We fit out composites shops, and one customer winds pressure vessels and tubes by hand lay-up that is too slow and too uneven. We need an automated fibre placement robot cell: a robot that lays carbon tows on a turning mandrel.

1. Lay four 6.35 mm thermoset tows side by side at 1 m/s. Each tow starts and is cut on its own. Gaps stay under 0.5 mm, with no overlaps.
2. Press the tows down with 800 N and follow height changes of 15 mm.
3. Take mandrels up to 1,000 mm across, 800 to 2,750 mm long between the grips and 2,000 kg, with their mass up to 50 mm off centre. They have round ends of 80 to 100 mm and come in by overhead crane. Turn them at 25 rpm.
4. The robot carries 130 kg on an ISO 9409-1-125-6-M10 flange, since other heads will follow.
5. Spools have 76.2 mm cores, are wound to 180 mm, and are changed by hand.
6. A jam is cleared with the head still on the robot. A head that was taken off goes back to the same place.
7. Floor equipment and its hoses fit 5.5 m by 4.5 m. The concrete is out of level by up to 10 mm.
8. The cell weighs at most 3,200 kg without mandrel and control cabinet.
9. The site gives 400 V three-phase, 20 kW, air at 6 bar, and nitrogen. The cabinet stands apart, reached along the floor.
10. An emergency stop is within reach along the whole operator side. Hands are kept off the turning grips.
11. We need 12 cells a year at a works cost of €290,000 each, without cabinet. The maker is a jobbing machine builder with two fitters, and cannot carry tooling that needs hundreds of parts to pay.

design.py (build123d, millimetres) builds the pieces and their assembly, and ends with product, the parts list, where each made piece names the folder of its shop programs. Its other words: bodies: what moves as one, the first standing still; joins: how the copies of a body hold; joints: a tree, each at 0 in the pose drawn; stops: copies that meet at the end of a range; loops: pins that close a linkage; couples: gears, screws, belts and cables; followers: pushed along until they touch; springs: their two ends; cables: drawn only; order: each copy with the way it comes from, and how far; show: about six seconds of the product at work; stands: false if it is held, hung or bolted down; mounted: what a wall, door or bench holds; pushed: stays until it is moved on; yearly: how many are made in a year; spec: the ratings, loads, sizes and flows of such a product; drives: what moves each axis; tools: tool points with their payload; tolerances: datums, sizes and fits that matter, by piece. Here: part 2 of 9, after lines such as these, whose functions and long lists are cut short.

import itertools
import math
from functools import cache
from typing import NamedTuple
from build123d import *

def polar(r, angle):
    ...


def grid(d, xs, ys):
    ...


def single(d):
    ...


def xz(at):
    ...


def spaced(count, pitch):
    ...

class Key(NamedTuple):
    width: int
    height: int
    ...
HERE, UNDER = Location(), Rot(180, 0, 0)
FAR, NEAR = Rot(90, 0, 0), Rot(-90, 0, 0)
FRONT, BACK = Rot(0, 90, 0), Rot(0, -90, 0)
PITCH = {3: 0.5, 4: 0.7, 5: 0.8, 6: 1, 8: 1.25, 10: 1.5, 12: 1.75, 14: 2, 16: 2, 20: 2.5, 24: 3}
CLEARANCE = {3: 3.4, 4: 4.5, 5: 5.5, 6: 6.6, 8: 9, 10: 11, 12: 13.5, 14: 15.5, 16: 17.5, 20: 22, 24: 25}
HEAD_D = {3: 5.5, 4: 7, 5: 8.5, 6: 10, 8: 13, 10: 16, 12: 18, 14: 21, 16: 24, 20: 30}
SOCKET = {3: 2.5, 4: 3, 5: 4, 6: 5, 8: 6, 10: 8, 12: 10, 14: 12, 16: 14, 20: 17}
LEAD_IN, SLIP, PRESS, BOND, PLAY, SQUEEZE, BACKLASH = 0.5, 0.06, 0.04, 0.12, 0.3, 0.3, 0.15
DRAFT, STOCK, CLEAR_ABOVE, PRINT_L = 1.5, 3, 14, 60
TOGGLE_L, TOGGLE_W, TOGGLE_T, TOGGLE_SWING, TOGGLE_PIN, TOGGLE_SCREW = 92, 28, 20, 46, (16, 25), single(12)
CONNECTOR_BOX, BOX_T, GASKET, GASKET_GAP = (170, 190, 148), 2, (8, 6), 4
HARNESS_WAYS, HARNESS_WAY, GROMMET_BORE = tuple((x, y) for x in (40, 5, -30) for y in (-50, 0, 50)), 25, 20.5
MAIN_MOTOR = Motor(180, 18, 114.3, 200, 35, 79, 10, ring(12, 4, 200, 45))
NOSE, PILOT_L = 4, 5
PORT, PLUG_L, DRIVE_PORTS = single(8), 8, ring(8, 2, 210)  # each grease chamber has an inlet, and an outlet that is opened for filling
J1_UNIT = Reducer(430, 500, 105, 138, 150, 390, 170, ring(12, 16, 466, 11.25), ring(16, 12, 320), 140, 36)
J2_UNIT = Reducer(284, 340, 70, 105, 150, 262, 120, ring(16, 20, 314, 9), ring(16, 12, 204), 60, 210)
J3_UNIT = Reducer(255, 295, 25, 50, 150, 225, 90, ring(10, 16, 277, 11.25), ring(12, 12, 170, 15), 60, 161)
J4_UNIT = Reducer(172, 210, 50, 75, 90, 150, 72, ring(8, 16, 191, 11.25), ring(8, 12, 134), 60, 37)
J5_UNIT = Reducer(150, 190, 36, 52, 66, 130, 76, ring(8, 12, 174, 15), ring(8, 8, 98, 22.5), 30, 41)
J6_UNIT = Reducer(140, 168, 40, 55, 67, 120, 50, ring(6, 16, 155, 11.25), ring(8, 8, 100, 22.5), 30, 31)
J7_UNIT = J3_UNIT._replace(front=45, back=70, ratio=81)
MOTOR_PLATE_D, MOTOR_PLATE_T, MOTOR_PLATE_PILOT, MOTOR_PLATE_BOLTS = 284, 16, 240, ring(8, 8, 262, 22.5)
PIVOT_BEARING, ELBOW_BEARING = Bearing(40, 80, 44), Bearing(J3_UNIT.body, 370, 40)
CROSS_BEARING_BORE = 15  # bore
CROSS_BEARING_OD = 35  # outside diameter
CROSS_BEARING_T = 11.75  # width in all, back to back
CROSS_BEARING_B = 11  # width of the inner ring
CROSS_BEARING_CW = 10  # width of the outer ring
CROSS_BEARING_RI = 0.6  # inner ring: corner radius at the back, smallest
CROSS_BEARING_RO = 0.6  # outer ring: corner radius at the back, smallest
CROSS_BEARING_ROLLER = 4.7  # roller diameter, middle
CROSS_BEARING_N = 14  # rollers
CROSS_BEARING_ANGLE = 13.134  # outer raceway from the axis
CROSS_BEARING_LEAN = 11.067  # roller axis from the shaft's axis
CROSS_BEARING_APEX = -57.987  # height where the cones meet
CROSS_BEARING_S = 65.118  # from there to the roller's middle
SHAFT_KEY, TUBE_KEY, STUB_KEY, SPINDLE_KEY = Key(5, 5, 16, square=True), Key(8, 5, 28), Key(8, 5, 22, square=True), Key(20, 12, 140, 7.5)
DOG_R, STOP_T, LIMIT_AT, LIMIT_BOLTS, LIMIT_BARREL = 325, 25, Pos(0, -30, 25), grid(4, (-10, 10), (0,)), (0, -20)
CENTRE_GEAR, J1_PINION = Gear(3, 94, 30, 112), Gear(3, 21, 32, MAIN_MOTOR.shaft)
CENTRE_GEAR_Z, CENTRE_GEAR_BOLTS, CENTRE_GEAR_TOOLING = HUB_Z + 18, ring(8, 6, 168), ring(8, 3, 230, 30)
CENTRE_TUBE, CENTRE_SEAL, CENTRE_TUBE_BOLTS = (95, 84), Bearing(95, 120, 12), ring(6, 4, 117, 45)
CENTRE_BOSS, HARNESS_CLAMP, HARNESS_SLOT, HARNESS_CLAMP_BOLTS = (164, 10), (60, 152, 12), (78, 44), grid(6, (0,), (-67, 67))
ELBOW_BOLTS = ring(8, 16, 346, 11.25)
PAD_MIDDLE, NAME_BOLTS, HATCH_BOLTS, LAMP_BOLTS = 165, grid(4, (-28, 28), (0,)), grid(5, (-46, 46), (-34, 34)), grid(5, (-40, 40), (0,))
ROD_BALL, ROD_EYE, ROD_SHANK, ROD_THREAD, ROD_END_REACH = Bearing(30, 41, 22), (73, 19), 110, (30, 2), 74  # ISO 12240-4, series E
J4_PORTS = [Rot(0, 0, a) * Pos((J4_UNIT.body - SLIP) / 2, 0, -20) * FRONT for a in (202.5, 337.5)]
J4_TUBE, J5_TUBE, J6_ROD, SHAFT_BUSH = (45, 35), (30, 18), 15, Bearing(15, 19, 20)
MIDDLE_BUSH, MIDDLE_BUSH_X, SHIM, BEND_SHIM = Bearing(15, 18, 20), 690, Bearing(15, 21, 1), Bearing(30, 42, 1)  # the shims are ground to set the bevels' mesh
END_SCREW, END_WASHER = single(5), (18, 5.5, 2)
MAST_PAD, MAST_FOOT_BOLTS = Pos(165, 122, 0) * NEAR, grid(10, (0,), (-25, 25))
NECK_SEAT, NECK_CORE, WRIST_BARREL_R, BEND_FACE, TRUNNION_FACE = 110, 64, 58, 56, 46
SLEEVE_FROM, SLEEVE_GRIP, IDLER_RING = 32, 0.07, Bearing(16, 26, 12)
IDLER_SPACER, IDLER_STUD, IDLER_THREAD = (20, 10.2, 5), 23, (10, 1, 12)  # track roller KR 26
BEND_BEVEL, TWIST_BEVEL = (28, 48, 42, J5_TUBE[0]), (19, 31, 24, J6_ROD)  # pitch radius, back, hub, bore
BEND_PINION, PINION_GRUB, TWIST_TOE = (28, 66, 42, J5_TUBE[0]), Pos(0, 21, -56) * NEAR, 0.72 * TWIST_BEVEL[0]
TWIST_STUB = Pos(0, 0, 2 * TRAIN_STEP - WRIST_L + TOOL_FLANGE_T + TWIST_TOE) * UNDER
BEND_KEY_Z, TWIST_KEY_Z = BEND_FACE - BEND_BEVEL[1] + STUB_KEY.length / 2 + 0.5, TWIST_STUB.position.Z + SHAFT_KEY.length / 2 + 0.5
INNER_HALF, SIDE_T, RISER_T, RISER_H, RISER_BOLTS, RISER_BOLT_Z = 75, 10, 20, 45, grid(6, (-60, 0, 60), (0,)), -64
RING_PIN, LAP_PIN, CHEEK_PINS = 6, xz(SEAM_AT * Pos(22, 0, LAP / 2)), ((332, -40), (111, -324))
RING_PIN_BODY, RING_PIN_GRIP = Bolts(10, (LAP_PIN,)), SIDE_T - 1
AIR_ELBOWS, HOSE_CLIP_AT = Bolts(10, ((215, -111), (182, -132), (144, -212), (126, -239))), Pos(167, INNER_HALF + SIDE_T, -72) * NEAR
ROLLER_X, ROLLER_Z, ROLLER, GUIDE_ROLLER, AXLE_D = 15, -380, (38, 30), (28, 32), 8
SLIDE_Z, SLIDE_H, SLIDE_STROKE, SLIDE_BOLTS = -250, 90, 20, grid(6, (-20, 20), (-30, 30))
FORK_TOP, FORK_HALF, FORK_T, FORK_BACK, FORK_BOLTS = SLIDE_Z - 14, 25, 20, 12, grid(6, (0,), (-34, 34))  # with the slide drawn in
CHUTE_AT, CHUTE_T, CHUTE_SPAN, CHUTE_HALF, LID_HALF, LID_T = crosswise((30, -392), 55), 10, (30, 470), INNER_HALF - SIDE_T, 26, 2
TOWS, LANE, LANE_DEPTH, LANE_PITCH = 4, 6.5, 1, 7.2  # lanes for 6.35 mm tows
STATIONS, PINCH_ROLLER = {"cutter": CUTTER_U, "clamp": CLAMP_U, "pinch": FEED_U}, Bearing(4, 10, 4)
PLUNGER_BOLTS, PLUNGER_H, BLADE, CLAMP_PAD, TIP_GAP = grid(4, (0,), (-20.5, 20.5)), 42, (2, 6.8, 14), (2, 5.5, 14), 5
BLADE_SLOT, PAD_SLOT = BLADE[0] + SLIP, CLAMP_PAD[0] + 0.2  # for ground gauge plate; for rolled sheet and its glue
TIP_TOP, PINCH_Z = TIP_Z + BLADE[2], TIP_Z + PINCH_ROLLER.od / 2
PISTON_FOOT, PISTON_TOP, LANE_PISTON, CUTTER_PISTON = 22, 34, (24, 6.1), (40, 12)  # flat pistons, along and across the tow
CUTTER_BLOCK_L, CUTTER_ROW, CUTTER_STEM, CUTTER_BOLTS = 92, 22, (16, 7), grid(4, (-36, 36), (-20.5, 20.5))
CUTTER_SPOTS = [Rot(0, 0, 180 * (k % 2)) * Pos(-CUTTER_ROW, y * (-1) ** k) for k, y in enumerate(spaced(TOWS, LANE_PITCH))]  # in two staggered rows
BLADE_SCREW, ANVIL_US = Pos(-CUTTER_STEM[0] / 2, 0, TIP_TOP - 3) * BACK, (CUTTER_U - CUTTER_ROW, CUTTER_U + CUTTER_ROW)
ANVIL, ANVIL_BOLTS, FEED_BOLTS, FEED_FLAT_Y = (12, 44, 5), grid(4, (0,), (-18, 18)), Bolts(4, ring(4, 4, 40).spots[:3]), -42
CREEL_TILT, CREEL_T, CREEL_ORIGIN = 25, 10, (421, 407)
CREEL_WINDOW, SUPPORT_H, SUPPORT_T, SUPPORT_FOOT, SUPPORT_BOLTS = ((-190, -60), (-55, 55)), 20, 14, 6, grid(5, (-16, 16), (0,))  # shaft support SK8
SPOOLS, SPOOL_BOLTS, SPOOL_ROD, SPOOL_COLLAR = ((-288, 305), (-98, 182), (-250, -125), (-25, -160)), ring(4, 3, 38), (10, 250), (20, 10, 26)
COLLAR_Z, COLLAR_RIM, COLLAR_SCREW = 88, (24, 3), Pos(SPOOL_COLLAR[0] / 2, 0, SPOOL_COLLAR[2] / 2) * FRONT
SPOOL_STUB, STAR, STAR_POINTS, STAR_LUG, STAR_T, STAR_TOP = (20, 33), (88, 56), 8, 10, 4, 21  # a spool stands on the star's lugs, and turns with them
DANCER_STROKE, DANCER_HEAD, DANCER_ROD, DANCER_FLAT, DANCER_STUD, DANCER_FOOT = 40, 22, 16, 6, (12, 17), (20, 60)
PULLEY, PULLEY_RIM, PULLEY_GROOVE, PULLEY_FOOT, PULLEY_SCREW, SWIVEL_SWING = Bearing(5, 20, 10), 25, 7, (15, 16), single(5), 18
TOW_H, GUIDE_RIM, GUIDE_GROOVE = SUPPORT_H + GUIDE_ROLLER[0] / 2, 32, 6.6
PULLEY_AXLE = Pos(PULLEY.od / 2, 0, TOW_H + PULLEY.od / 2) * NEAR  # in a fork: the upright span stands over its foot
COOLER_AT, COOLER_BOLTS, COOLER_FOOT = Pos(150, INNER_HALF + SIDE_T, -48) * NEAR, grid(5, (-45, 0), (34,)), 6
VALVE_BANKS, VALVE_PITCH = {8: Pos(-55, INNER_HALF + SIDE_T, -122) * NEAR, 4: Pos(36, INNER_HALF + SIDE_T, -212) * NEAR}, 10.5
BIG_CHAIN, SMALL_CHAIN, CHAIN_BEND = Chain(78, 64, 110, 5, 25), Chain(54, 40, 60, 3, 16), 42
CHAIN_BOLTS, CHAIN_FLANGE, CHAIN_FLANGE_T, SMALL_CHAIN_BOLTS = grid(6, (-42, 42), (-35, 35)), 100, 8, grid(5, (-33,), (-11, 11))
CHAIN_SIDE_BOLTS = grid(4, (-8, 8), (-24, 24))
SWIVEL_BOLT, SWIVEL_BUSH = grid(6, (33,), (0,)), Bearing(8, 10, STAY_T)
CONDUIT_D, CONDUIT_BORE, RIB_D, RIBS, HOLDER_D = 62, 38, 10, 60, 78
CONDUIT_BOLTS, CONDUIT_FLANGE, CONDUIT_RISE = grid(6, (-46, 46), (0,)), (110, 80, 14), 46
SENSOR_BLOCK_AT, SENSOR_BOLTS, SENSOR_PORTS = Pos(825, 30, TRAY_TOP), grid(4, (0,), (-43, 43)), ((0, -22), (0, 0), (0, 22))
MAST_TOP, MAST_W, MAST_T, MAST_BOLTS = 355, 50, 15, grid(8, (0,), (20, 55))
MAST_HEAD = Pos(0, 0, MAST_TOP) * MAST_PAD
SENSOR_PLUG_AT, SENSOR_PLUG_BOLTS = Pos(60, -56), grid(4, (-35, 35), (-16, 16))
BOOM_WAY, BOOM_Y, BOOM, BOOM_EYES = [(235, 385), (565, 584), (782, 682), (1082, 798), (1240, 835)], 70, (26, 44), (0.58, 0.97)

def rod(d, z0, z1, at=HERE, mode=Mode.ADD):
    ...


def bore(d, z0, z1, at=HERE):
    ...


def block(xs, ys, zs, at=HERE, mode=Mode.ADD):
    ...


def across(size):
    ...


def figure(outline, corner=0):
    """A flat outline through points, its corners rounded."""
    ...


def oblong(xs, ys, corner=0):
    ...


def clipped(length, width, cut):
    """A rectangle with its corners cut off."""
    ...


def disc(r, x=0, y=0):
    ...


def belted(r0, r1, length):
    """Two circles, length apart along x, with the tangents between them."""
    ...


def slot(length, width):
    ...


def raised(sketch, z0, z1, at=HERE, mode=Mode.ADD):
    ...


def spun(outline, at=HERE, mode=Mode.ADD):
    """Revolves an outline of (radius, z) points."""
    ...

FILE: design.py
def cone(d, z0, z1, at=HERE, mode=Mode.ADD, draft=DRAFT):
    spun([(0, z0), (d / 2, z0), (d / 2 - abs(z1 - z0) * math.tan(math.radians(draft)), z1), (0, z1)], at, mode)


def waisted(d, parting, ends, at=HERE):
    """A cast hole that is narrowest at the parting."""
    for end in ends:
        cone(d, parting, end, at, Mode.SUBTRACT, -DRAFT)


def stepped(z, outside, inside=()):
    """The half section of a turned piece from z on, as steps of (diameter, z at the step's end), with every edge chamfered."""
    def side(steps):
        starts = [z, *(end for _, end in steps)]
        return [point for (d, end), start in zip(steps, starts) for point in ((d / 2, start), (d / 2, end))]

    points = side(outside) + side(inside or [(0, outside[-1][1])])[::-1]
    outline = []
    for before, here, after in zip([points[-1], *points], points, [*points[1:], points[0]]):
        come, go = Vector(here) - Vector(before), Vector(after) - Vector(here)
        if here[0] > 0 and come.cross(go).Z > 0 and min(come.length, go.length) > 2.4 * LEAD_IN:
            outline += [tuple(Vector(here) - come.normalized() * LEAD_IN)[:2], tuple(Vector(here) + go.normalized() * LEAD_IN)[:2]]
        else:
            outline.append(here)
    return outline


def drilled(spots, d, depth, at=HERE, above=0):
    with Locations(*[at * Pos(x, y, (above - depth) / 2) for x, y in spots]):
        Cylinder(d / 2, depth + above, mode=Mode.SUBTRACT)


def cleared(bolts, depth, at=HERE, sunk=0):
    drilled(bolts.spots, CLEARANCE[bolts.d], depth, at)
    if sunk:
        drilled(bolts.spots, HEAD_D[bolts.d] + 2, sunk, at)


def tapped(bolts, depth, at=HERE, through=False):
    drilled(bolts.spots, bolts.d, depth, at)
    if not through:
        drilled(bolts.spots, bolts.d - PITCH[bolts.d], depth + 2 * PITCH[bolts.d], at)


def ported(at, wall):
    """A grease port through a thick wall, tapped at its mouth."""
    drilled(PORT.spots, PORT.d, 11, at)
    drilled(PORT.spots, PORT.d - PITCH[PORT.d], wall, at)


def flanks(half, z=0):
    """The near and the far side of a piece."""
    return [Pos(0, half, z) * NEAR, Pos(0, -half, z) * FAR]


def spots_on(bolts, at):
    return [at * Pos(x, y, 0) for x, y in bolts.spots]


def machined(seats):
    for seat in seats:
        if seat.depth:
            r = seat.d / 2
            spun([(0, -seat.depth), (r, -seat.depth), (r, -LEAD_IN), (r + LEAD_IN, 0), (0, 0)], seat.at, Mode.SUBTRACT)
        elif isinstance(seat.d, tuple):
            block(across(seat.d[0]), across(seat.d[1]), (0, CLEAR_ABOVE), seat.at, Mode.SUBTRACT)
        else:
            bore(seat.d, 0, CLEAR_ABOVE, seat.at)


def keyway(d, key, z0, z1, at=HERE):
    block((0, keyway_top(d, key)), across(key.width), (z0, z1), at, Mode.SUBTRACT)


def keyway_top(d, key):
    return d / 2 + key.height - key.seat + 0.3


def keyseat(d, key, z):
    raised(slot(key.room.length, key.width), 0, key.seat + 1, key_place(d, key, z), Mode.SUBTRACT)


def key_place(d, key, z):
    return Pos(d / 2 - key.seat, 0, z) * FRONT


def motor_key(motor):
    return Key(motor.key, 3 + round(motor.key / 3), motor.shaft_l - 14)


def gear_outline(gear):
    """Involute teeth of 20 degrees, the first centred on x."""
    pitch_r, pressure = gear.module * gear.teeth / 2, math.radians(20)
    base_r, root_r, tip_r = pitch_r * math.cos(pressure), pitch_r - 1.25 * gear.module, pitch_r + gear.module

    def half(r):
        slope = math.acos(min(1, base_r / r))
        return math.degrees((math.pi * gear.module / 2 - BACKLASH) / (2 * pitch_r) + math.tan(pressure) - pressure - math.tan(slope) + slope)

    foot_r = max(base_r, root_r)
    flank = [foot_r + (tip_r - foot_r) * (k / 4) ** 1.4 for k in range(5)]
    radii = flank if foot_r == root_r else [root_r, *flank]
    return figure([polar(r, 360 * k / gear.teeth + side * half(r)) for k in range(gear.teeth) for side in (-1, 1) for r in radii[::-side]])


def toothed(gear, z):
    """Cuts the teeth into the rim of a blank."""
    raised(disc(gear_tip(gear) / 2 + 1) - gear_outline(gear), z, z + gear.width, mode=Mode.SUBTRACT)


def gear_tip(gear):
    return gear.module * (gear.teeth + 2)


def bend_radius(t):
    return 1.5 * t


def bend_centre(t, angle, radius):
    radius = radius or bend_radius(t)
    return Pos(0, 0, t + radius if angle > 0 else -radius)


def bent_leg(at, t, angle=90, radius=0):
    """Where the leg begins after a bend. At: the underside of the flat's edge, with x pointing off it; a positive angle folds up."""
    pivot = bend_centre(t, angle, radius)
    return at * pivot * Rot(0, -angle, 0) * pivot.inverse()


def folded(at, t, width, leg, angle=90, radius=0):
    pivot = at * bend_centre(t, angle, radius)
    edge = at * FRONT * oblong((-t, 0), across(width))
    revolve(edge, Axis(pivot.position, Plane(at).y_dir * (-1 if angle > 0 else 1)), abs(angle))
    block((0, leg), across(width), (0, t), bent_leg(at, t, angle, radius))


def cut_edges(bracket):
    """The outline of a sheet with one bend: the free edges on both sides of its legs and of the bend."""
    rims = [edge for face in bracket.faces().sort_by(SortBy.AREA)[-6:] for edge in face.outer_wire().edges()]
    return [edge for edge in rims if rims.count(edge) == 1]


def xy(at):
    return at.position.X, at.position.Y


def pan(size, t):
    """A sheet with four sides folded up until their edges meet; the corners are welded shut, and the beads are not drawn."""
    round_off = t + bend_radius(t)
    length, width = size[0] - 2 * round_off, size[1] - 2 * round_off
    block(across(length), across(width), (0, t))
    for k in range(4):
        reach, side = (length, width) if k % 2 == 0 else (width, length)
        edge = Rot(0, 0, 90 * k) * Pos(reach / 2, 0, 0)
        folded(edge, t, side, size[2] - round_off)
        block((0, size[2] - round_off), across(side + 2 * (bend_radius(t) - PLAY)), (0, t), bent_leg(edge, t))


def box_tube(section, length):
    width, height, wall, corner = section
    raised(oblong(across(width), across(height), corner) - oblong(across(width - 2 * wall), across(height - 2 * wall), corner - wall), 0, length)


def strung(way, pitch, count, bend):
    """The pivots of a chain of equal links that follows a way from its first point to its last, bent no more than it can."""
    line = Edge.make_spline([Vector(p) for p in way])
    points = [line.position_at(k / count) for k in range(count + 1)]
    for turn in range(160):
        for k in range(1, count if turn < 120 else 0):
            if (points[k] - points[k - 1]).get_angle(points[k + 1] - points[k]) > bend - 4:
                points[k] += (points[k - 1] + points[k + 1] - 2 * points[k]) * 0.1
        for end in (way[-1], way[0]):
            points.reverse()
            points[0] = Vector(end)
            for k in range(count):
                points[k + 1] = points[k] + (points[k + 1] - points[k]).normalized() * pitch
    return points


# ---------------------------------------------------------------- Bought parts

@cache
def make_screw(d, length):
    with BuildPart() as screw:
        spun([(0, -length), (d / 2, -length), (d / 2, 0), (HEAD_D[d] / 2, 0), (HEAD_D[d] / 2, 0.9 * d), (HEAD_D[d] / 2 - 0.1 * d, d), (0, d)])
        raised(hexagon(SOCKET[d]), d / 2, d, mode=Mode.SUBTRACT)
    return screw.part


def hexagon(flats):
    return figure([polar(flats / math.sqrt(3), 60 * k) for k in range(6)])


def heads(bolts, at, height=2.5):
    """The heads of a bought unit's own screws."""
    for spot in spots_on(bolts, at):
        rod(HEAD_D[bolts.d], -1, height, spot)
        raised(hexagon(SOCKET[bolts.d]), 0.5, height, spot, Mode.SUBTRACT)


@cache
def make_button_screw():
    """ISO 7380 M5 x 12."""
    with BuildPart() as screw:
        spun([(0, -12), (2.5, -12), (2.5, 0), (4.75, 0), (4.75, 0.4), (4.3, 1.1), (1.9, 2.75), (0, 2.75)])
        raised(hexagon(3), 0.8, 2.75, mode=Mode.SUBTRACT)
    return screw.part


NUTS = {16: (24, 14.8), 20: (30, 18)}  # ISO 4032: across flats, height


@cache
def make_nut(d):
    with BuildPart() as nut:
        raised(hexagon(NUTS[d][0]), 0, NUTS[d][1])
        bore(d, 0, NUTS[d][1])
    return nut.part


@cache
def make_sleeve(od, hole, length):
    """Washers, spacers, bushes, studs and pins."""
    with BuildPart() as sleeve:
        rod(od, 0, length)
        if hole:
            bore(hole, 0, length)
    return sleeve.part


@cache
def make_pillar(d, length):
    """A hexagon spacer with a stud at its foot and a tapped head."""
    with BuildPart() as pillar:
        raised(hexagon(HEAD_D[d]), 0, length)
        rod(d, -2 * d, 0)
        drilled(((0, 0),), d, 2 * d, Pos(0, 0, length))
    return pillar.part


@cache
def make_key(key):
    with BuildPart() as bar:
        with BuildSketch():
            (Rectangle if key.square else SlotOverall)(key.length, key.width)
        extrude(amount=key.height)
    return bar.part


def race(bearing):
    """The radius of the balls' circle, and that of a ball."""
    return (bearing.bore + bearing.od) / 4, min(0.14 * (bearing.od - bearing.bore), 0.25 * bearing.width)


@cache
def make_outer_ring(bearing):
    middle, ball = race(bearing)
    with BuildPart() as outer:
        spun(stepped(0, [(bearing.od, bearing.width)], [(2 * middle + ball, bearing.width)]))
        with Locations((0, 0, bearing.width / 2)):
            Torus(middle, ball + 0.2, mode=Mode.SUBTRACT)
        if bearing == ELBOW_BEARING:
            cleared(ELBOW_BOLTS, bearing.width, UNDER, sunk=9)
    return outer.part


@cache
def make_inner_ring(bearing):
    """With its rolling elements, drawn as one band."""
    middle, ball = race(bearing)
    with BuildPart() as inner:
        spun(stepped(0, [(2 * middle - ball, bearing.width)], [(bearing.bore, bearing.width)]))
        with Locations((0, 0, bearing.width / 2)):
            Torus(middle, ball)
        if bearing == ELBOW_BEARING:
            cleared(J3_UNIT.case_bolts, bearing.width, UNDER)
    return inner.part


def make_cross_bearing_outer_ring():
    slope = math.tan(math.radians(CROSS_BEARING_ANGLE))
    with BuildPart() as ring:
        Cylinder(CROSS_BEARING_OD / 2, CROSS_BEARING_CW, align=(Align.CENTER, Align.CENTER, Align.MIN))
        fillet(ring.edges().filter_by(GeomType.CIRCLE).sort_by(Axis.Z)[0], CROSS_BEARING_RO)
        Cone(0.04 - CROSS_BEARING_APEX * slope, 0.04 + (CROSS_BEARING_CW - CROSS_BEARING_APEX) * slope, CROSS_BEARING_CW, align=(Align.CENTER, Align.CENTER, Align.MIN), mode=Mode.SUBTRACT)
    return ring.part


def make_cross_bearing_inner_ring():
    half = math.radians(CROSS_BEARING_ANGLE - CROSS_BEARING_LEAN)  # the roller's own taper
    slope = math.tan(math.radians(CROSS_BEARING_LEAN) - half)
    long = 0.68 * CROSS_BEARING_B
    low, high = CROSS_BEARING_T - 0.87 * CROSS_BEARING_B, CROSS_BEARING_T - 0.19 * CROSS_BEARING_B  # the raceway lies between two ribs
    r_low, r_high = (low - CROSS_BEARING_APEX) * slope + 0.05, (high - CROSS_BEARING_APEX) * slope + 0.05
    cage = (CROSS_BEARING_BORE + CROSS_BEARING_OD) / 4 + 0.2 * CROSS_BEARING_ROLLER
    flare = 0.41 * CROSS_BEARING_B * math.tan(math.radians(CROSS_BEARING_LEAN))
    with BuildPart() as ring:
        with Locations((0, 0, (low + high) / 2)):
            Cone(cage - flare, cage + flare, 0.82 * CROSS_BEARING_B)
            Cone(cage - flare - 0.12 * CROSS_BEARING_ROLLER, cage + flare - 0.12 * CROSS_BEARING_ROLLER, 0.82 * CROSS_BEARING_B, mode=Mode.SUBTRACT)
        with Locations(*[Rot(0, 0, 360 * k / CROSS_BEARING_N) * Pos(0, 0, CROSS_BEARING_APEX) * Rot(0, CROSS_BEARING_LEAN, 0) * Pos(0, 0, CROSS_BEARING_S) for k in range(CROSS_BEARING_N)]):
            Cone((CROSS_BEARING_S - long / 2) * math.tan(half), (CROSS_BEARING_S + long / 2) * math.tan(half), long)
        with BuildSketch(Plane.XZ):
            Polygon((CROSS_BEARING_BORE / 2, CROSS_BEARING_T - CROSS_BEARING_B), (r_low + 0.12 * CROSS_BEARING_ROLLER, CROSS_BEARING_T - CROSS_BEARING_B), (r_low + 0.12 * CROSS_BEARING_ROLLER, low), (r_low, low), (r_high, high),
                    (r_high + 0.35 * CROSS_BEARING_ROLLER, high), (r_high + 0.35 * CROSS_BEARING_ROLLER, CROSS_BEARING_T), (CROSS_BEARING_BORE / 2, CROSS_BEARING_T), align=None)
        revolve(axis=Axis.Z)
        fillet(ring.edges().filter_by(GeomType.CIRCLE).group_by(Axis.Z)[-1].sort_by(SortBy.RADIUS)[0], CROSS_BEARING_RI)
    return ring.part


def make_bush(size):
    """A plain bush, oversize for its seat."""
    return make_sleeve(size.od + (PRESS if size.od > 18 else PRESS / 2), size.bore + SLIP / 2, size.width)


@cache
def make_lip_seal(size):
    """DIN 3760 A: a rubber-covered steel case, with its press allowance."""
    inner, outer, width = size.bore / 2 - SQUEEZE, (size.od + (0.8 if size.od > 300 else SQUEEZE)) / 2, size.width
    with BuildPart() as seal:
        spun([(outer, 0), (outer, width), (inner + 2, width), (inner, 3), (inner + 3, 2), (inner + 4, width - 2), (outer - 2, width - 2), (outer - 2, 0)])
    return seal.part


def motor_bays(motor):
    """Where the stator, the brake and the encoder end, behind the flange; and the bore that they stand in."""
    return -0.6 * motor.length, -0.78 * motor.length, -motor.length, round(0.58 * motor.flange)


@cache
def make_motor_case(motor):
    """Flange, stator and terminal boxes of an AC servo motor; its shaft points along z."""
    stator_end, brake_end, _, room = motor_bays(motor)
    body, half = motor.flange - 8, 0.31 * motor.flange
    with BuildPart() as case:
        raised(clipped(motor.flange, motor.flange, 0.06 * motor.flange), -motor.flange_t, 0)
        rod(motor.spigot, 0, 4)
        raised(clipped(body, body, 0.29 * body), stator_end, -motor.flange_t)
        raised(clipped(body - 12, body - 12, 0.24 * body), brake_end, stator_end)
        raised(clipped(2 * half, 0.5 * motor.flange, 6), brake_end, -0.3 * motor.length, Pos(0, 0.47 * motor.flange, 0))
        cover, size = Pos(0, 0.72 * motor.flange, (brake_end - 0.3 * motor.length) / 2) * NEAR, (2 * half, -brake_end - 0.3 * motor.length)
        raised(oblong(*map(across, size)) - oblong(across(size[0] - 2), across(size[1] - 2)), -9, -8, cover, Mode.SUBTRACT)
        heads(grid(4, across(size[0] - 24), across(size[1] - 14)), cover)
        if motor == MAIN_MOTOR:
            raised(clipped(2 * half, 60, 6), brake_end, -0.5 * motor.length, Pos(0, -0.5 * motor.flange, 0))
        bore(room, brake_end, -motor.flange_t)
        bore(motor.shaft + 0.4, -motor.flange_t, 4)
        cleared(motor.bolts, motor.flange_t)
    return case.part


@cache
def make_motor_rotor(motor):
    stator_end, brake_end, end, room = motor_bays(motor)
    key = motor_key(motor)
    with BuildPart() as rotor:
        spun(stepped(end + 14, [(10, brake_end + 2), (motor.shaft, stator_end + 4), (room - 2, -motor.flange_t - 4), (motor.shaft, motor.shaft_l)]))
        with Locations(key_place(motor.shaft, key, motor.shaft_l / 2 + 4)):
            add(make_key(key))
    return rotor.part


@cache
def make_motor_brake(motor):
    stator_end, brake_end, _, room = motor_bays(motor)
    with BuildPart() as brake:
        spun(stepped(brake_end, [(room, stator_end - 12), (room - 16, stator_end)], [(motor.shaft + 0.4, stator_end)]))
    return brake.part


@cache
def make_motor_encoder(motor):
    _, brake_end, end, room = motor_bays(motor)
    with BuildPart() as encoder:
        spun([(0, end), (47, end), (50, end + 3), (50, brake_end - 6), (room / 2 + 14, brake_end - 6), (room / 2 + 14, brake_end), (0, brake_end)])
        bore(10.4, end + 12, brake_end)
        block((-14, 14), (40, 60), (end + 6, brake_end - 8))
    return encoder.part


def carrier_d(unit):
    """The diameter of a reducer's carrier at its rear, and at the cycloid discs."""
    rear = min(unit.output, unit.body - 44) if unit == J2_UNIT else unit.output
    return rear, rear - 8


def through_bolted(unit):
    return unit in (J3_UNIT, J5_UNIT)


@cache
def make_reducer_case(unit):
    """The pin ring of a cycloidal reducer, with its main bearings and seal."""
    rear, waist = carrier_d(unit)
    with BuildPart() as case:
        spun(stepped(-unit.length, [(unit.body - SLIP, -unit.back), (unit.flange, -unit.front), (unit.body - SLIP, -NOSE)],
                     [(rear + 0.4, -0.66 * unit.length), (waist + 0.4, -0.34 * unit.length), (unit.output + 0.4, -NOSE)]))
        if unit == J2_UNIT:
            bore(MOTOR_PLATE_PILOT, -unit.length, 6 - unit.length)
            drilled(MOTOR_PLATE_BOLTS.spots, MOTOR_PLATE_BOLTS.d, 20, Pos(0, 0, -unit.length) * UNDER)
            drilled(unit.case_bolts.spots, unit.case_bolts.d, unit.back - unit.front, Pos(0, 0, -unit.back) * UNDER)
        else:
            cleared(unit.case_bolts, unit.back - unit.front, Pos(0, 0, -unit.front))
        if unit == J5_UNIT:
            raised(disc(unit.body / 2 - 2) - disc(10.2), -unit.length, 6 - unit.length)
            drilled(unit.output_bolts.spots, 15, 6, Pos(0, 0, 6 - unit.length))
        if unit in (J4_UNIT, J6_UNIT):
            zero_mark = Pos(0, unit.body / 2 + 1, -NOSE - 14) * NEAR
            block(across(14), across(24), (-2, 0), zero_mark)
            heads(grid(3, (0,), (-7, 7)), zero_mark, 1.5)
        if unit == J7_UNIT:
            rod(unit.body - 10, -unit.length - MOTOR_PLATE_T, -unit.length)
            bore(MAIN_MOTOR.spigot, -unit.length - MOTOR_PLATE_T, -unit.length)
            drilled(MAIN_MOTOR.bolts.spots, MAIN_MOTOR.bolts.d, MOTOR_PLATE_T, Pos(0, 0, -unit.length))
            drilled(DRIVE_PORTS.spots, PORT.d, MOTOR_PLATE_T, Pos(0, 0, -unit.length))
        if unit == J4_UNIT:
            type_plate = Pos(0, unit.flange / 2 + 1, -(unit.front + unit.back) / 2) * NEAR
            block(across(40), across(12), (-4, 0), type_plate)
            heads(grid(3, (-15, 15), (0,)), type_plate, 1.5)
            for at in J4_PORTS:
                drilled(PORT.spots, PORT.d, PLUG_L, at)
                drilled(PORT.spots, PORT.d / 2, 12, at)
    return case.part


@cache
def make_reducer_output(unit):
    """The carrier with its cranks and cycloid discs."""
    rear, waist = carrier_d(unit)
    start, bolts = 8 - unit.length, unit.output_bolts
    with BuildPart() as carrier:
        spun(stepped(start, [(rear, -0.66 * unit.length - 0.3), (waist, -0.34 * unit.length + 0.3), (unit.output, 0), (unit.pilot - SLIP, PILOT_L)]))
        bore(unit.sleeve + 0.4, start, {J2_UNIT: -25, J3_UNIT: -25, J6_UNIT: -10, J7_UNIT: -25}.get(unit, PILOT_L))
        if through_bolted(unit):
            cleared(bolts, -start, Pos(0, 0, start) * UNDER, sunk=bolts.d + 2)
        else:
            drilled(bolts.spots, bolts.d, 2 * bolts.d + 2)
    return carrier.part


@cache
def make_reducer_input(unit, motor_face=0):
    """The input gear shaft. Motor_face: how far behind the output face a motor in line stands."""
    with BuildPart() as shaft:
        if motor_face:
            rod(unit.sleeve, 8 - motor_face, -26)
            bore(MAIN_MOTOR.shaft + SLIP, -motor_face, MAIN_MOTOR.shaft_l + 2 - motor_face)
            keyway(MAIN_MOTOR.shaft, motor_key(MAIN_MOTOR), -motor_face, MAIN_MOTOR.shaft_l - motor_face)
        elif unit == J1_UNIT:
            seat = -unit.length - 6
            spun(stepped(seat - 8, [(CENTRE_GEAR.bore - SLIP, seat), (190, seat + 13), (unit.sleeve, -20)], [(CENTRE_TUBE[0] + 5, -20)]))
            drilled(CENTRE_GEAR_BOLTS.spots, CENTRE_GEAR_BOLTS.d, 13, Pos(0, 0, seat) * UNDER)
        elif unit == J4_UNIT:
            spun(stepped(-unit.length - 10, [(unit.sleeve, -10)], [(J4_TUBE[0] + SLIP, -unit.length + 30), (J4_TUBE[1] + 1, -10)]))
            keyway(J4_TUBE[0], TUBE_KEY, -unit.length - 10, -unit.length + 30)
        elif unit == J5_UNIT:
            rod(20, -unit.length, 7 - unit.length)
            collar = BEND_FACE - BEND_BEVEL[1] - BEND_SHIM.width
            spun(stepped(7 - unit.length, [(unit.sleeve, PILOT_L + 0.5), (BEND_SHIM.od - 4, collar), (unit.sleeve, collar + STUB_KEY.length + 2)]))
            keyseat(unit.sleeve, STUB_KEY, BEND_KEY_Z)
        else:
            end = TWIST_STUB.position.Z
            spun(stepped(end, [(J6_ROD, end - TWIST_TOE + TWIST_BEVEL[1] + SHIM.width), (unit.sleeve, -11)]))
            keyseat(J6_ROD, SHAFT_KEY, TWIST_KEY_Z)
            drilled(END_SCREW.spots, END_SCREW.d, 12, TWIST_STUB)
    return shaft.part


@cache
def make_bevel(sizes):
    """A spiral mitre gear with its apex at the origin; the teeth are drawn up to the pitch cone."""
    r, back, hub, hole = sizes
    toe, teeth = 0.72 * r, 18
    with BuildPart() as bevel:
        spun([(hole / 2, -toe), (toe - 0.3, -toe), (r - 0.3, -r), (r - 3, -r - 3), (hub / 2, -r - 3), (hub / 2, -back), (hole / 2, -back)])
        with Locations(*[Rot(0, 0, 360 * (k + 0.5) / teeth) * Pos(0.86 * r, 0, -0.86 * r) * Rot(0, 45, 0) for k in range(teeth)]):
            Box(0.6 * r, 0.14 * r, 0.2 * r, mode=Mode.SUBTRACT)
        if sizes != TWIST_BEVEL:
            bore(2 * toe - 2, -toe - 4, -toe)
        if sizes == BEND_PINION:
            bore(5, -hub / 2, 0, PINION_GRUB)
        bore(hole + SLIP, -back, -toe)
        keyway(hole, SHAFT_KEY if sizes == TWIST_BEVEL else TUBE_KEY, -back, -toe)
    return bevel.part


def make_idler_stud():
    """The stud of a needle track roller."""
    with BuildPart() as stud:
        spun(stepped(-IDLER_STUD, [(IDLER_THREAD[0], 0), (20, 0.6), (IDLER_RING.bore, 12.8), (20, 13.4)]))
        raised(hexagon(4), 9, 14, mode=Mode.SUBTRACT)
    return stud.part


@cache
def make_eye_bolt():
    """DIN 580 M16."""
    with BuildPart() as eye:
        spun([(0, -27), (8, -27), (8, 0), (17.5, 0), (17.5, 5), (11, 13), (0, 13)])
        with Locations(Pos(0, 0, 32) * FAR):
            Torus(24.5, 7)
    return eye.part


def make_grease_nipple():
    with BuildPart() as nipple:
        rod(PORT.d, -8, 0)
        raised(hexagon(9), 0, 5)
        spun([(0, 5), (2.4, 5), (2.4, 9), (3.25, 11), (2, 14), (0, 14)])
    return nipple.part


def make_buffer():
    with BuildPart() as buffer:
        cone(32, 0, 24, draft=12)
        rod(8, -12, 0)
    return buffer.part


def make_lamp_base():
    with BuildPart() as base:
        raised(belted(12, 12, 80), 0, 3, Pos(-40, 0, 0))
        rod(66, 0, 3)
        rod(54, 3, 9)
        cleared(LAMP_BOLTS, 3, Pos(0, 0, 3))
    return base.part


def make_lamp_lens():
    with BuildPart() as lens:
        spun([(0, 9), (26, 9), (25, 28), (18, 38), (0, 41)])
    return lens.part


def make_limit_switch():
    with BuildPart() as switch:
        block((-16, 16), (-34, 26), (0, 18))
        rod(16, -64, -34, Pos(0, 0, 9) * NEAR)
        rod(12, -STOP_T, 0, Pos(*LIMIT_BARREL))
        cleared(LIMIT_BOLTS, 18, Pos(0, 0, 18))
    return switch.part


def make_toggle_screw():
    shoulder, length = TOGGLE_PIN
    with BuildPart() as screw:
        spun(stepped(-18, [(TOGGLE_SCREW.d, 0), (shoulder - SLIP, length), (24, length + 11)]))
        raised(hexagon(8), length + 5, length + 11, mode=Mode.SUBTRACT)
    return screw.part


@cache
def make_grommet():
    with BuildPart() as grommet:
        spun(stepped(-32, [(HARNESS_WAY + SQUEEZE, 0), (32, 3)], [(GROMMET_BORE, 3)]))
    return grommet.part


def make_gasket(box):
    """Sponge strip under the rim of a box, drawn at its free thickness."""
    width, thick = GASKET
    with BuildPart() as gasket:
        raised(oblong(*(across(size + 2) for size in box[:2])) - oblong(*(across(size + 2 - 2 * width) for size in box[:2])), 0, thick)
    return gasket.part


def make_sensor_block():
    with BuildPart() as body:
        raised(oblong(across(30), across(100), 5), 0, 20)
        with Locations(*[(x, y, 33) for x, y in SENSOR_PORTS]):
            Cylinder(7.5, 26)
        cleared(SENSOR_BOLTS, 20, Pos(0, 0, 20))
    return body.part


def make_sensor_plug():
    """A rectangular connector with its hood on and its lever shut."""
    with BuildPart() as plug:
        raised(oblong(across(82), across(43), 4), 0, 4)
        raised(oblong(across(58), across(43), 5), 4, 72)
        block(across(50), across(47), (18, 30))
        rod(26, 72, 86)
        cleared(SENSOR_PLUG_BOLTS, 4, Pos(0, 0, 4))
    return plug.part


def make_harness_clamp():
    length, width, thick = HARNESS_CLAMP
    with BuildPart() as clamp:
        raised(clipped(length, width, 18) - Rot(0, 0, 90) * slot(*HARNESS_SLOT), 0, thick)
        cleared(HARNESS_CLAMP_BOLTS, thick, Pos(0, 0, thick))
    return clamp.part


@cache
def make_panel_nut(d):
    with BuildPart() as nut:
        raised(hexagon(round(1.15 * d + 3)), 0, 5)
        bore(d, 0, 5)
    return nut.part


@cache
def make_socket(d, reach, behind, tail=0):
    """A keyed bulkhead connector with its plug on, for a hole of diameter d."""
    with BuildPart() as socket:
        spun(stepped(-behind, [(d, 0), (d + 12, 4), (d + 2, 0.3 * reach), (d + 10, 0.6 * reach), (d + 4, 0.85 * reach), (tail or 0.7 * d, reach)]))
    return socket.part


@cache
def make_cap():
    """A rubber-faced end cap for a bore."""
    with BuildPart() as cap:
        spun(stepped(0, [(PIVOT_BEARING.bonded + SQUEEZE, 8)], [(PIVOT_BEARING.od - 6, 6), (0, 8)]))
    return cap.part


@cache
def make_rod_end():
    """The eye of a rod end with its shank along x, set with thread locker."""
    with BuildPart() as eye:
        rod(ROD_EYE[0], *across(ROD_EYE[1]))
        rod(ROD_THREAD[0], 30, ROD_SHANK, FRONT)
        Sphere(ROD_BALL.od / 2 + 0.1, mode=Mode.SUBTRACT)
    return eye.part


@cache
def make_rod_end_ball():
    with BuildPart() as ball:
        Sphere(ROD_BALL.od / 2)
        block(across(70), across(70), across(ROD_BALL.width), mode=Mode.INTERSECT)
        bore(ROD_BALL.bore, -30, 30)
    return ball.part


def chain_plates(chain, inner):
    """The side plates at one end of a link: the inner pair has holes, the outer pair pins."""
    r, outside = chain.height / 2, chain.width / 2
    inside = outside - chain.wall - 0.3
    for side in (1, -1):
        layer = (side * (inside - chain.wall), side * inside) if inner else (side * (outside - chain.wall), side * outside)
        reach = (chain.pitch - 0.65 * r) * (1 if inner else -1)
        plate = disc(r) + oblong(sorted((0, reach)), (-r, r)) - disc(r + 0.5, chain.pitch * (1 if inner else -1))
        if inner:
            raised(plate - disc(r / 4 + 0.2), *layer)
        else:
            raised(plate, *layer)
            rod(r / 2, side * (inside - chain.wall), side * outside)


def chain_frame(chain, xs):
    """Cross bars round the cables' room."""
    r, room = chain.height / 2, chain.width - 4 * chain.wall - 0.6
    block(xs, (-r, r), across(chain.width))
    block(xs, across(chain.height - 2 * chain.wall), across(room), mode=Mode.SUBTRACT)


@cache
def make_chain_link(chain):
    r = chain.height / 2
    with BuildPart() as link:
        chain_plates(chain, inner=True)
        with BuildPart(mode=Mode.PRIVATE) as front:
            chain_plates(chain, inner=False)
        add(Pos(chain.pitch, 0, 0) * front.part)
        chain_frame(chain, (r + 1, chain.pitch - r - 1))
    return link.part


def anchor_l(chain):
    return chain.pitch - 10


@cache
def make_chain_anchor(chain, last):
    """A mounting bracket with its pivot at the origin: the first lies behind it, the last ahead."""
    way, r = (1 if last else -1), chain.height / 2
    end = way * anchor_l(chain)
    with BuildPart() as anchor:
        chain_plates(chain, inner=last)
        chain_frame(chain, (way * (r + 1), end))
        if chain == BIG_CHAIN:
            foot = big_anchor_foot(last)
            raised(oblong(across(CHAIN_FLANGE), across(chain.width)) - oblong(across(54), across(88)), 0, CHAIN_FLANGE_T, foot)
            cleared(CHAIN_BOLTS, CHAIN_FLANGE_T, foot * Pos(0, 0, CHAIN_FLANGE_T))
            for side in (HERE, UNDER):
                heads(CHAIN_SIDE_BOLTS, side * Pos(way * (r + 14), 0, chain.width / 2), 1.5)
        else:
            block((way * (r + 1), end), (-r, r), (-chain.width / 2, -chain.width / 2 + 10) if last else (chain.width / 2 - 10, chain.width / 2))
            drilled(small_anchor_bolts(last).spots, small_anchor_bolts(last).d, 10, small_anchor_face(last))
    return anchor.part


def big_anchor_foot(last):
    """The face by which an anchor of the big chain stands on its bracket."""
    return (Pos(anchor_l(BIG_CHAIN), 0, 0) * BACK if last else Pos(-anchor_l(BIG_CHAIN), 0, 0) * FRONT) * Rot(0, 0, 90)


def small_anchor_bolts(last):
    return SWIVEL_BOLT if last else SMALL_CHAIN_BOLTS


def small_anchor_face(last):
    """The side by which an anchor of the small chain is screwed to its stay."""
    return Pos(0, 0, -SMALL_CHAIN.width / 2) * UNDER if last else Pos(0, 0, SMALL_CHAIN.width / 2)


def make_shoulder_screw():
    shoulder, length = SWIVEL_BUSH.bore, SWIVEL_BUSH.width + 0.2
    with BuildPart() as screw:
        spun(stepped(-9, [(SWIVEL_BOLT.d, 0), (shoulder - SLIP, length), (13, length + 3.1)]))
        block(across(14), across(1.6), (length + 1.6, length + 4), mode=Mode.SUBTRACT)
    return screw.part


@cache
def make_conduit_holder():
    """A flanged socket on z = 0; the conduit's end is clamped in it."""
    length, width, thick = CONDUIT_FLANGE
    with BuildPart() as holder:
        raised(clipped(length, width, 10), 0, thick)
        spun(stepped(thick, [(HOLDER_D - 6, CONDUIT_RISE - 14), (HOLDER_D, CONDUIT_RISE)]))
        clamp = Rot(0, 0, -45) * Pos(0, 0, CONDUIT_RISE - 12)
        block(across(106), across(24), across(20), clamp)
        heads(grid(6, (-46, 46), (0,)), clamp * Pos(0, -12, 0) * FAR, 4)
        bore(CONDUIT_D + 1, thick, CONDUIT_RISE)
        bore(CONDUIT_BORE, 0, thick)
        cleared(CONDUIT_BOLTS, thick, Pos(0, 0, thick))
    return holder.part


def boom_line():
    return Edge.make_spline([Vector(x, BOOM_Y, z) for x, z in BOOM_WAY])


def make_boom():
    """A tapered glass-fibre blade with an eye at its middle and at its tip."""
    line = boom_line()
    with BuildPart() as boom:
        loft([Plane(line @ (k / 8), x_dir=(0, 1, 0), z_dir=line % (k / 8)) * oblong(across(BOOM[0]), across(BOOM[1] - 3 * k), 5) for k in range(9)])
        for place in BOOM_EYES:
            block(across(BOOM[0] + 10), across(BOOM[1] + 6), across(22), Plane(line @ place, x_dir=(0, 1, 0), z_dir=line % place).location)
    return boom.part


def make_boom_mount():
    """The clamp blocks, cross shaft and rubber spring of the boom, on the far side of the mast."""
    line, face = boom_line(), MAST_PAD.position
    root = Plane(line @ 0, x_dir=(0, 1, 0), z_dir=line % 0).location
    with BuildPart() as mount:
        block((face.X - 25, face.X + 62), (face.Y - 30, face.Y), (MAST_TOP - 75, MAST_TOP + 5))
        rod(44, -45, face.Y - 30, Pos(face.X + 30, 0, MAST_TOP - 35) * NEAR)
        block((face.X - 10, face.X + 66), (-40, -5), (MAST_TOP - 75, MAST_TOP + 5))
        rod(46, face.Y - 5, face.Y + 34, Pos(face.X + 49, 0, MAST_TOP - 35) * NEAR)
        block(across(62), across(70), (-95, 0), root)
        for side in (1, -1):
            block((side * (BOOM[0] / 2), side * 31), across(74), (0, 70), root)
        block(across(40), across(44), (-200, -90), root)
        block(across(50), (-120, -30), (-70, -20), root)
        for x, y in ((62, face.Y - 15), (66, -22)):
            heads(grid(8, (-30, 30), (0,)), Pos(face.X + x, y, MAST_TOP - 35) * FRONT, 4)
        for turn in (0, 180):
            heads(grid(8, (-20, 20), (-28, 28)), root * Rot(0, 0, turn) * Pos(31, 0, 35) * FRONT, 4)
        drilled(MAST_BOLTS.spots, MAST_BOLTS.d, 20, MAST_HEAD)
    return mount.part

def make_slide_body():
    """A guided air cylinder of 50 mm bore, its rods pointing down."""
    with BuildPart() as body:
        block(across(64), across(2 * INNER_HALF), (0, SLIDE_H))
        bore(50.2, 12, SLIDE_H - 10)
        for y, d in ((0, 20.1), (-48, 20.1), (48, 20.1)):
            bore(d, 0, SLIDE_H - 10, Pos(0, y, 0))
        for face in flanks(INNER_HALF, SLIDE_H / 2):
            drilled(SLIDE_BOLTS.spots, SLIDE_BOLTS.d, 12, face)
    return body.part


def make_slide_rods():
    plate, piston = FORK_TOP - SLIDE_Z, 12 + SLIDE_STROKE
    with BuildPart() as rods:
        block(across(40), across(124), (plate, plate + 12))
        for y in (0, -48, 48):
            rod(20, plate + 12, SLIDE_H - 10 if y else piston, Pos(0, y, 0))
        rod(50, piston, piston + 14)
        drilled(FORK_BOLTS.spots, FORK_BOLTS.d, 12, Pos(0, 0, plate + 12))
    return rods.part


@cache
def make_tyre(size):
    """The urethane tyre and outer ring of a ball-bearing roller."""
    with BuildPart() as tyre:
        spun(stepped(-size[1] / 2, [(size[0], size[1] / 2)], [(14.2, -4), (18.2, 4), (14.2, size[1] / 2)]))
    return tyre.part


@cache
def make_guide_tyre():
    """With a groove for each tow."""
    with BuildPart() as tyre:
        add(make_tyre((GUIDE_RIM, GUIDE_ROLLER[1])))
        for z in spaced(TOWS, LANE_PITCH):
            raised(disc(GUIDE_RIM) - disc(GUIDE_ROLLER[0] / 2), *across(GUIDE_GROOVE), Pos(0, 0, z), Mode.SUBTRACT)
    return tyre.part


@cache
def make_tyre_core(size):
    with BuildPart() as core:
        spun(stepped(-size[1] / 2 - 1, [(14, -3.9), (18, 3.9), (14, size[1] / 2 + 1)], [(AXLE_D, size[1] / 2 + 1)]))
    return core.part


def piston_room(size, at):
    block(across(size[0] + 0.2), across(size[1] + 0.1), (PISTON_FOOT - TIP_GAP - 0.5, PISTON_TOP), at, Mode.SUBTRACT)


def tip_slot(width):
    block(across(width), across(LANE_PITCH), (TIP_TOP - 6, TIP_TOP), mode=Mode.SUBTRACT)


def make_cutter_block():
    """Four flat air cylinders in two rows; holes in its ends lead a key to the blades' screws."""
    with BuildPart() as body:
        block(across(CUTTER_BLOCK_L), across(2 * LID_HALF), (0, PLUNGER_H))
        for at in CUTTER_SPOTS:
            block(across(CUTTER_STEM[0] + 0.2), across(CUTTER_STEM[1] + 0.1), (0, PISTON_FOOT), at, Mode.SUBTRACT)
            piston_room(CUTTER_PISTON, at)
            bore(3.5, 0, CUTTER_BLOCK_L / 2 - CUTTER_ROW, at * BLADE_SCREW)
        cleared(CUTTER_BOLTS, PLUNGER_H, Pos(0, 0, PLUNGER_H))
    return body.part


@cache
def make_cutter_plunger():
    with BuildPart() as plunger:
        block(across(CUTTER_STEM[0]), across(CUTTER_STEM[1]), (TIP_TOP - 6, PISTON_FOOT))
        block(across(CUTTER_PISTON[0]), across(CUTTER_PISTON[1]), (PISTON_FOOT, PISTON_TOP))
        tip_slot(BLADE_SLOT)
        bore(3, -CUTTER_STEM[0] / 2, 0, BLADE_SCREW)
    return plunger.part


@cache
def make_plunger_block():
    """Four flat air cylinders in one body, one over each tow."""
    with BuildPart() as body:
        block(across(LANE_PISTON[0] + 10), across(2 * LID_HALF), (0, PLUNGER_H))
        block(across(PINCH_ROLLER.od + 1.2), across(TOWS * LANE_PITCH), (0, TIP_TOP + 1), mode=Mode.SUBTRACT)
        for y in spaced(TOWS, LANE_PITCH):
            piston_room(LANE_PISTON, Pos(0, y, 0))
        cleared(PLUNGER_BOLTS, PLUNGER_H, Pos(0, 0, PLUNGER_H))
    return body.part


def lane_plunger(foot):
    block(across(PINCH_ROLLER.od + 1), across(LANE_PISTON[1]), (foot, PISTON_FOOT))
    block(across(LANE_PISTON[0]), across(LANE_PISTON[1]), (PISTON_FOOT, PISTON_TOP))


@cache
def make_plunger():
    with BuildPart() as plunger:
        lane_plunger(TIP_TOP - 6)
        tip_slot(PAD_SLOT)
    return plunger.part


@cache
def make_pinch_plunger():
    """A plunger that ends in a fork, with a pin for its roller."""
    half = LANE_PISTON[1] / 2
    with BuildPart() as plunger:
        lane_plunger(PINCH_Z - 3)
        block(across(LANE_PISTON[0]), across(PINCH_ROLLER.width + 0.3), (0, PINCH_Z + PINCH_ROLLER.od / 2 + 0.5), mode=Mode.SUBTRACT)
        rod(PINCH_ROLLER.bore - SLIP, -half, half, Pos(0, 0, PINCH_Z) * NEAR)
    return plunger.part


@cache
def make_shaft_support():
    """A slit support for an 8 mm shaft, drawn shut."""
    with BuildPart() as support:
        block(across(42), across(SUPPORT_T), (0, SUPPORT_FOOT))
        block(across(18), across(SUPPORT_T), (0, 32.8))
        bore(AXLE_D - SLIP, -SUPPORT_T, SUPPORT_T, Pos(0, 0, SUPPORT_H) * NEAR)
        block(across(1.5), across(SUPPORT_T), (SUPPORT_H, 32.8), mode=Mode.SUBTRACT)
        cleared(SUPPORT_BOLTS, SUPPORT_FOOT, Pos(0, 0, SUPPORT_FOOT))
    return support.part


def make_feed_motor():
    """A 24 V planetary gear motor with an encoder."""
    with BuildPart() as motor:
        spun(stepped(-120, [(40, -100), (46, -48), (52, 0), (24, 3)], [(0, -30), (AXLE_D + 0.2, 3)]))
        drilled(FEED_BOLTS.spots, FEED_BOLTS.d, 10)
    return motor.part


def make_feed_motor_shaft():
    with BuildPart() as shaft:
        rod(AXLE_D, -29, 42)
        block((AXLE_D / 2 - 0.7, AXLE_D), across(AXLE_D), (24, 42), mode=Mode.SUBTRACT)
    return shaft.part


@cache
def make_spool_brake():
    """A magnetic particle brake that hangs under z = 0."""
    with BuildPart() as brake:
        spun(stepped(-62, [(30, -58), (50, 0)], [(0, -50), (22.2, -40), (38.4, -28), (22.2, 0)]))
        drilled(SPOOL_BOLTS.spots, SPOOL_BOLTS.d, 10)
    return brake.part


@cache
def make_spool_brake_rotor():
    with BuildPart() as rotor:
        spun(stepped(-49, [(22, -39.8), (38, -28.2), (22, STAR_TOP - STAR_T), SPOOL_STUB], [(0, -10), (SPOOL_ROD[0] - PRESS, SPOOL_STUB[1])]))
    return rotor.part


@cache
def make_spool_collar():
    with BuildPart() as collar:
        (d, _, length), (rim, rim_t) = SPOOL_COLLAR, COLLAR_RIM
        spun(stepped(0, [(rim, rim_t), (d, length - rim_t), (rim, length)], [SPOOL_COLLAR[1:]]))
        drilled(((0, 0),), 5, SPOOL_COLLAR[0] / 2, COLLAR_SCREW)
    return collar.part


def dancer_mouth(size):
    return size[1] - DANCER_HEAD - DANCER_STROKE


def dancer_reach(size):
    """The roller stands so far out that both spans pass the sleeve."""
    return size[0] / 2 + 9


def dancer_axle(size):
    return Pos(dancer_reach(size), 0, size[1] - PULLEY_RIM / 2) * FRONT


def dancer_rod(play=0):
    """Its flat keeps the head aimed."""
    return disc(DANCER_ROD / 2 + play) - oblong((DANCER_FLAT + play, DANCER_ROD), across(DANCER_ROD))


@cache
def make_tensioner(size):
    """The low-friction air cylinder of a dancer, in a padded sleeve; the air enters through its M12 stud."""
    d, mouth, (stud, stud_l), (foot, foot_h) = size[0], dancer_mouth(size), DANCER_STUD, DANCER_FOOT
    floor = mouth - DANCER_STROKE - 24
    with BuildPart() as body:
        spun([(2, -stud_l), (stud / 2, -stud_l), (stud / 2, 0), (foot / 2, 0), (foot / 2, foot_h), (d / 2, foot_h),
              (d / 2, 0.45 * mouth), (0.44 * d, 0.6 * mouth), (0.46 * d, mouth - 9), (0.34 * d, mouth),
              (2, mouth), (2, mouth - 10), (12.05, mouth - 10), (12.05, floor), (2, floor)])
        raised(dancer_rod(0.05), mouth - 10, mouth, mode=Mode.SUBTRACT)
    return body.part


@cache
def make_tensioner_head(size):
    """Piston, rod and the roller's stub axle, drawn right out."""
    mouth, neck = dancer_mouth(size), size[1] - DANCER_HEAD
    with BuildPart() as head:
        spun(stepped(mouth - 22, [(24, mouth - 10)]))
        raised(dancer_rod(), mouth - 10, neck)
        spun(stepped(neck, [(DANCER_HEAD, size[1])]))
        stub_axle(dancer_reach(size), dancer_axle(size))
    return head.part


def stub_axle(reach, at):
    side = PULLEY.width / 2 + PLAY / 2
    spun(stepped(-reach, [(10, -side), (PULLEY.bore - SLIP, side), (8, side + 2)]), at)


@cache
def make_pulley():
    """A flanged non-stick wheel for one tow, on a ball bearing."""
    half, groove, tread, rim = PULLEY.width / 2, PULLEY_GROOVE / 2, PULLEY.od / 2, PULLEY_RIM / 2
    side = [(PULLEY.bore / 2, half), (rim, half), (rim, groove + 0.7), (tread, groove)]
    with BuildPart() as pulley:
        spun(side + [(r, -z) for r, z in side[::-1]])
    return pulley.part


def pulley_fork(foot):
    (x, z), width = xz(PULLEY_AXLE), PULLEY_FOOT[0]
    floor = z - PULLEY_RIM / 2 - 1.5
    raised(figure([(-width / 2, floor - 4), (width / 2, floor - 4), (x + 5, z - 4), (x + 5, z + 5), (x - 5, z + 5), (-width / 2, floor)]), *across(width), FAR)
    block(across(2 * PULLEY_RIM), across(PULLEY.width + PLAY), (floor, z + 5), mode=Mode.SUBTRACT)
    rod(width - 1, foot, floor - 4)
    rod(PULLEY.bore - SLIP, *across(width), PULLEY_AXLE)


@cache
def make_pulley_block():
    with BuildPart() as fork:
        pulley_fork(0)
        drilled(PULLEY_SCREW.spots, PULLEY_SCREW.d, 12, UNDER)
    return fork.part


def swivel_pin(play=0, swing=0, mode=Mode.ADD):
    """The swivel's bearing, and the lug that limits its swing."""
    top = PULLEY_FOOT[1]
    rod(6 + 2 * play, top, top + 8, mode=mode)
    rod(9 + 2 * play, top + 8 - play, top + 11 + play, mode=mode)
    raised(figure([(0, 0), polar(12, -15 - swing), polar(12, 15 + swing)]) & disc(5.5 + play), top, top + 3 + play, mode=mode)


@cache
def make_swivel_base():
    with BuildPart() as foot:
        spun(stepped(0, [PULLEY_FOOT]))
        swivel_pin()
        drilled(PULLEY_SCREW.spots, PULLEY_SCREW.d, 12, UNDER)
    return foot.part


@cache
def make_swivel_fork():
    """Trails the tow like a castor as the spool empties."""
    with BuildPart() as fork:
        pulley_fork(PULLEY_FOOT[1] + 0.1)
        swivel_pin(0.05, SWIVEL_SWING, Mode.SUBTRACT)
    return fork.part


@cache
def make_pulley_pillar():
    with BuildPart() as post:
        stub_axle(TOW_H, Pos(0, 0, TOW_H))
        raised(hexagon(11), 0, 6)
        rod(PULLEY_SCREW.d, -CREEL_T, 0)
    return post.part


def pull_ring(d):
    rod(d, 0, 7)
    with Locations((0, 6, 4)):
        Torus(9, 1)


@cache
def make_ring_pin():
    """An indexing plunger, screwed into the side plate. Its pin slips in the cheek's reamed hole; a pull of 20 N draws it back, and a quarter turn keeps it there."""
    with BuildPart() as pin:
        spun(stepped(-2 * RING_PIN_GRIP, [(RING_PIN - SLIP, -RING_PIN_GRIP), (RING_PIN_BODY.d, 0)]))
        pull_ring(12)
    return pin.part


@cache
def make_short_ring_pin():
    """A quick-release pin: it slips into a reamed hole, and a sprung ball behind the cheek keeps it there."""
    with BuildPart() as pin:
        rod(RING_PIN - SLIP, -SIDE_T - 6, 0)
        pull_ring(10)
        with Locations(Pos(0, RING_PIN / 2 - 1, -SIDE_T - 1.2) * NEAR):
            Sphere(1.5)
    return pin.part


@cache
def make_air_elbow():
    with BuildPart() as elbow:
        rod(AIR_ELBOWS.d, -8, 0)
        raised(hexagon(14), 0, 6)
        rod(13, 6, 20)
        rod(11, 0, 15, Pos(0, 0, 13) * NEAR)
        bore(4, -8, 13)
    return elbow.part


def make_hose_clip():
    loop = Pos(17, 0, 10.5) * NEAR
    with BuildPart() as clip:
        block((-6, 17), across(12), (0, 1.5))
        rod(21, -6, 6, loop)
        bore(18, -6, 6, loop)
        cleared(single(5), 1.5, Pos(0, 0, 1.5))
    return clip.part


def make_cooler():
    """A vortex tube in a lagging sleeve, on two feet; its cold end points to +x, and the air enters at the collar."""
    axis = Pos(0, 0, 44) * FRONT
    with BuildPart() as cooler:
        spun([(0, -92), (20, -92), (23, -88), (23, 90), (18, 98), (0, 98)], axis)
        for x, y in COOLER_BOLTS.spots:
            block((x - 9, x + 9), (-10, 10), (0, 26))
            block((x - 9, x + 9), (0, y + 8), (0, COOLER_FOOT))
        cleared(COOLER_BOLTS, COOLER_FOOT, Pos(0, 0, COOLER_FOOT))
        bore(24, -92, 80, axis)
    return cooler.part


def make_cooler_nozzle():
    with BuildPart() as nozzle:
        spun(stepped(-195, [(16, -160), (10, -104), (34, -92), (24, 80)]), Pos(0, 0, 44) * FRONT)
    return nozzle.part


def valve_bolts(stations):
    return grid(4, across(VALVE_PITCH * stations + 10), (0,))


def make_valve_bank(stations):
    """A manifold with its solenoid valves and push-in ports."""
    with BuildPart() as bank:
        block(across(VALVE_PITCH * stations + 20), (-14, 14), (0, 16))
        for x in spaced(stations, VALVE_PITCH):
            block((x - 5, x + 5), (-23, 15), (16, 34))
            rod(9, 13, 39, Pos(x, 0, 11) * NEAR)
        cleared(valve_bolts(stations), 16, Pos(0, 0, 16))
    return bank.part


def make_valve_coils(stations):
    with BuildPart() as coils:
        block(across(VALVE_PITCH * stations), (-42, -23), (14, 30))
        with GridLocations(VALVE_PITCH, 0, stations, 1):
            with Locations((0, -32, 32)):
                Box(6, 12, 6)
    return coils.part
